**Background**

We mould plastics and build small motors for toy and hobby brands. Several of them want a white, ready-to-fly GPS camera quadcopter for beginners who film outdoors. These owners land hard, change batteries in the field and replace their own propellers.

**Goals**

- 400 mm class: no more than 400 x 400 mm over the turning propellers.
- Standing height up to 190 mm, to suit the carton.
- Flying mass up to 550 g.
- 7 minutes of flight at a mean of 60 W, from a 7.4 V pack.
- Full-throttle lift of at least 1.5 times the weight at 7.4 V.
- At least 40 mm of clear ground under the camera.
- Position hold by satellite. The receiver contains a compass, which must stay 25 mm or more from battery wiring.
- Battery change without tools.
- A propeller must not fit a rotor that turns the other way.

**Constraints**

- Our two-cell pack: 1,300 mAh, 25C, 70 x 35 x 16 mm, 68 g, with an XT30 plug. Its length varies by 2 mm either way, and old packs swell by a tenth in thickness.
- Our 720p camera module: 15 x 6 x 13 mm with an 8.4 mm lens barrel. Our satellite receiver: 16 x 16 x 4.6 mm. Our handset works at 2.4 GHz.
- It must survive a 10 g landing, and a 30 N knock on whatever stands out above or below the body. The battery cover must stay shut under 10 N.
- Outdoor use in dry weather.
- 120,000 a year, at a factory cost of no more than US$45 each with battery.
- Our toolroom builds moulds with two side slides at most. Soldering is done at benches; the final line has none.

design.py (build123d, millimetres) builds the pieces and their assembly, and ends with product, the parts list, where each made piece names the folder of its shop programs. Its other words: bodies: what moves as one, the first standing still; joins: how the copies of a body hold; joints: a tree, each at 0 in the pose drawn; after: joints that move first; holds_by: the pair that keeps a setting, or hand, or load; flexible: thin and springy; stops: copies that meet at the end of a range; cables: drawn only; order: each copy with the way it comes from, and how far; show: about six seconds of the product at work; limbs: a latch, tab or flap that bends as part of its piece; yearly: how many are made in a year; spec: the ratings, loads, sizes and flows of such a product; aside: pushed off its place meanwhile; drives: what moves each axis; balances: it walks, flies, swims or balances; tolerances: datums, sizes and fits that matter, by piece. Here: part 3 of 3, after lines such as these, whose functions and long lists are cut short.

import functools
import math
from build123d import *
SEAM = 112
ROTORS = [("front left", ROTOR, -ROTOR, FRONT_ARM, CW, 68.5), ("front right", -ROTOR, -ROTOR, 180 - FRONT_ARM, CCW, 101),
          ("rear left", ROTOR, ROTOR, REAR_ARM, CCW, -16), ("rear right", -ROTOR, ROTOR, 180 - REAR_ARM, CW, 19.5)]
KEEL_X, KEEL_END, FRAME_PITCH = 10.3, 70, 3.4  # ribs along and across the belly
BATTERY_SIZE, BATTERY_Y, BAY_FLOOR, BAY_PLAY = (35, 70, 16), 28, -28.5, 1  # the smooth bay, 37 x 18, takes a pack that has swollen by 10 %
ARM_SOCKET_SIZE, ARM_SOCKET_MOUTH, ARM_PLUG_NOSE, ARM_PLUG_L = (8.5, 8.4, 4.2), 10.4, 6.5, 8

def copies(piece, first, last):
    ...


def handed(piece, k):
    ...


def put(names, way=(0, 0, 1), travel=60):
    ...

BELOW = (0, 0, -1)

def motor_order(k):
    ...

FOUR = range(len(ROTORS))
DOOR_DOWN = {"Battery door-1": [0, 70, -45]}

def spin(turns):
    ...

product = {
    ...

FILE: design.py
    "order": [*(group for k in FOUR for group in motor_order(k)),
              {"group": "tray", "steps": [{"put": ["Battery tray-1"]}, put("Foam pad-1", BELOW, 30)]},
              {"group": "board", "steps": [{"put": ["Control board-1"]}, put([*copies("Arm socket", 1, 4), "Aerial-1"], travel=20)]},
              {"group": "pack", "steps": [{"put": ["Battery-1"]}, put("Pull tab-1", travel=20)]},
              {"group": "XT30", "steps": [{"put": ["Power socket-1"]}, put("Power plug-1", (1, 0, 0), 20)]},
              {"group": "top", "steps": [{"put": ["Upper shell-1"]}, put("Mast-1"), put(copies("Mast screw", 1, 2)), put("Heel screw-1", BELOW), put("GPS receiver-1"), put("Mast cap-1")]},
              {"put": ["Lower shell-1"]}, put(copies("Light lens", 1, 4)), put(copies("Light board", 1, 4)),
              put(["Switch body-1", "Switch lever-1"]), put(copies("Switch screw", 1, 2)),
              put("Camera top-1", BELOW), put(copies("Camera screw", 1, 2)), put("Camera module-1", BELOW), put("Camera bottom-1", BELOW), put(copies("Camera screw", 3, 4), BELOW),
              put("Battery door-1"), put("@tray"), put(copies("Tray screw", 1, 4)),
              *(put([f"@motor {k + 1}", f"Speed controller-{k + 1}"]) for k in FOUR), put(copies("Motor screw", 1, 16), BELOW),
              put(copies("Controller screw", 1, 8)), put("@board"), put(copies("Board screw", 1, 4)),
              *({"put": [f"Arm plug-{k + 1}"], "path": [[math.copysign(ARM_PLUG_NOSE + 1, ROTORS[k][1]), 0, 0], [0, 0, 60]]} for k in FOUR),
              put("@top", travel=70), put(copies("Shell screw", 1, 12), BELOW, 70), put(copies("Pod screw", 1, 4)),
              put(copies("Skid", 1, 2), BELOW), put(copies("Skid screw", 1, 4), BELOW, 90),
              *({**put(name, (0, 1, 0), 90), "aside": DOOR_DOWN} for name in ("@pack", "@XT30", "Balance plug-1")),
              put([handed("Propeller", k) for k in FOUR]), put([handed("Cone nut", k) for k in FOUR])],
    "show": [{"light": True, "seconds": 0.5}, {"move": spin((1, 1, 1, 1)), "seconds": 1.2}, {"move": spin((5, 5, 5, 5)), "seconds": 1.5, "steady": True},
             {"move": spin((8, 8, 10, 10)), "seconds": 1.5, "steady": True}, {"move": spin((13, 11, 13, 15)), "seconds": 1.5, "steady": True}],
    "spec": {"grams": 430, "volts": 7.4, "watts": 60, "run_hours": 0.12,
             # a landing at 10 g, whose weight bears on the belly; knocks on the mast and the camera, full thrust, and a finger on the door
             "loads": [{"on": "Lower shell-1", "newtons": 45, "way": [0, 0, -1], "at": [KEEL_X, 0, SEAM + BAY_FLOOR]}, {"on": "Mast cap-1", "newtons": 30, "way": [0, -1, 0]},
                       {"on": "Camera bottom-1", "newtons": 30, "way": [0, 0, 1]}, *({"on": handed("Bell cap", k), "newtons": 2.8, "way": [0, 0, 1]} for k in FOUR),
                       {"joint": "door", "newtons": 10}]},
}
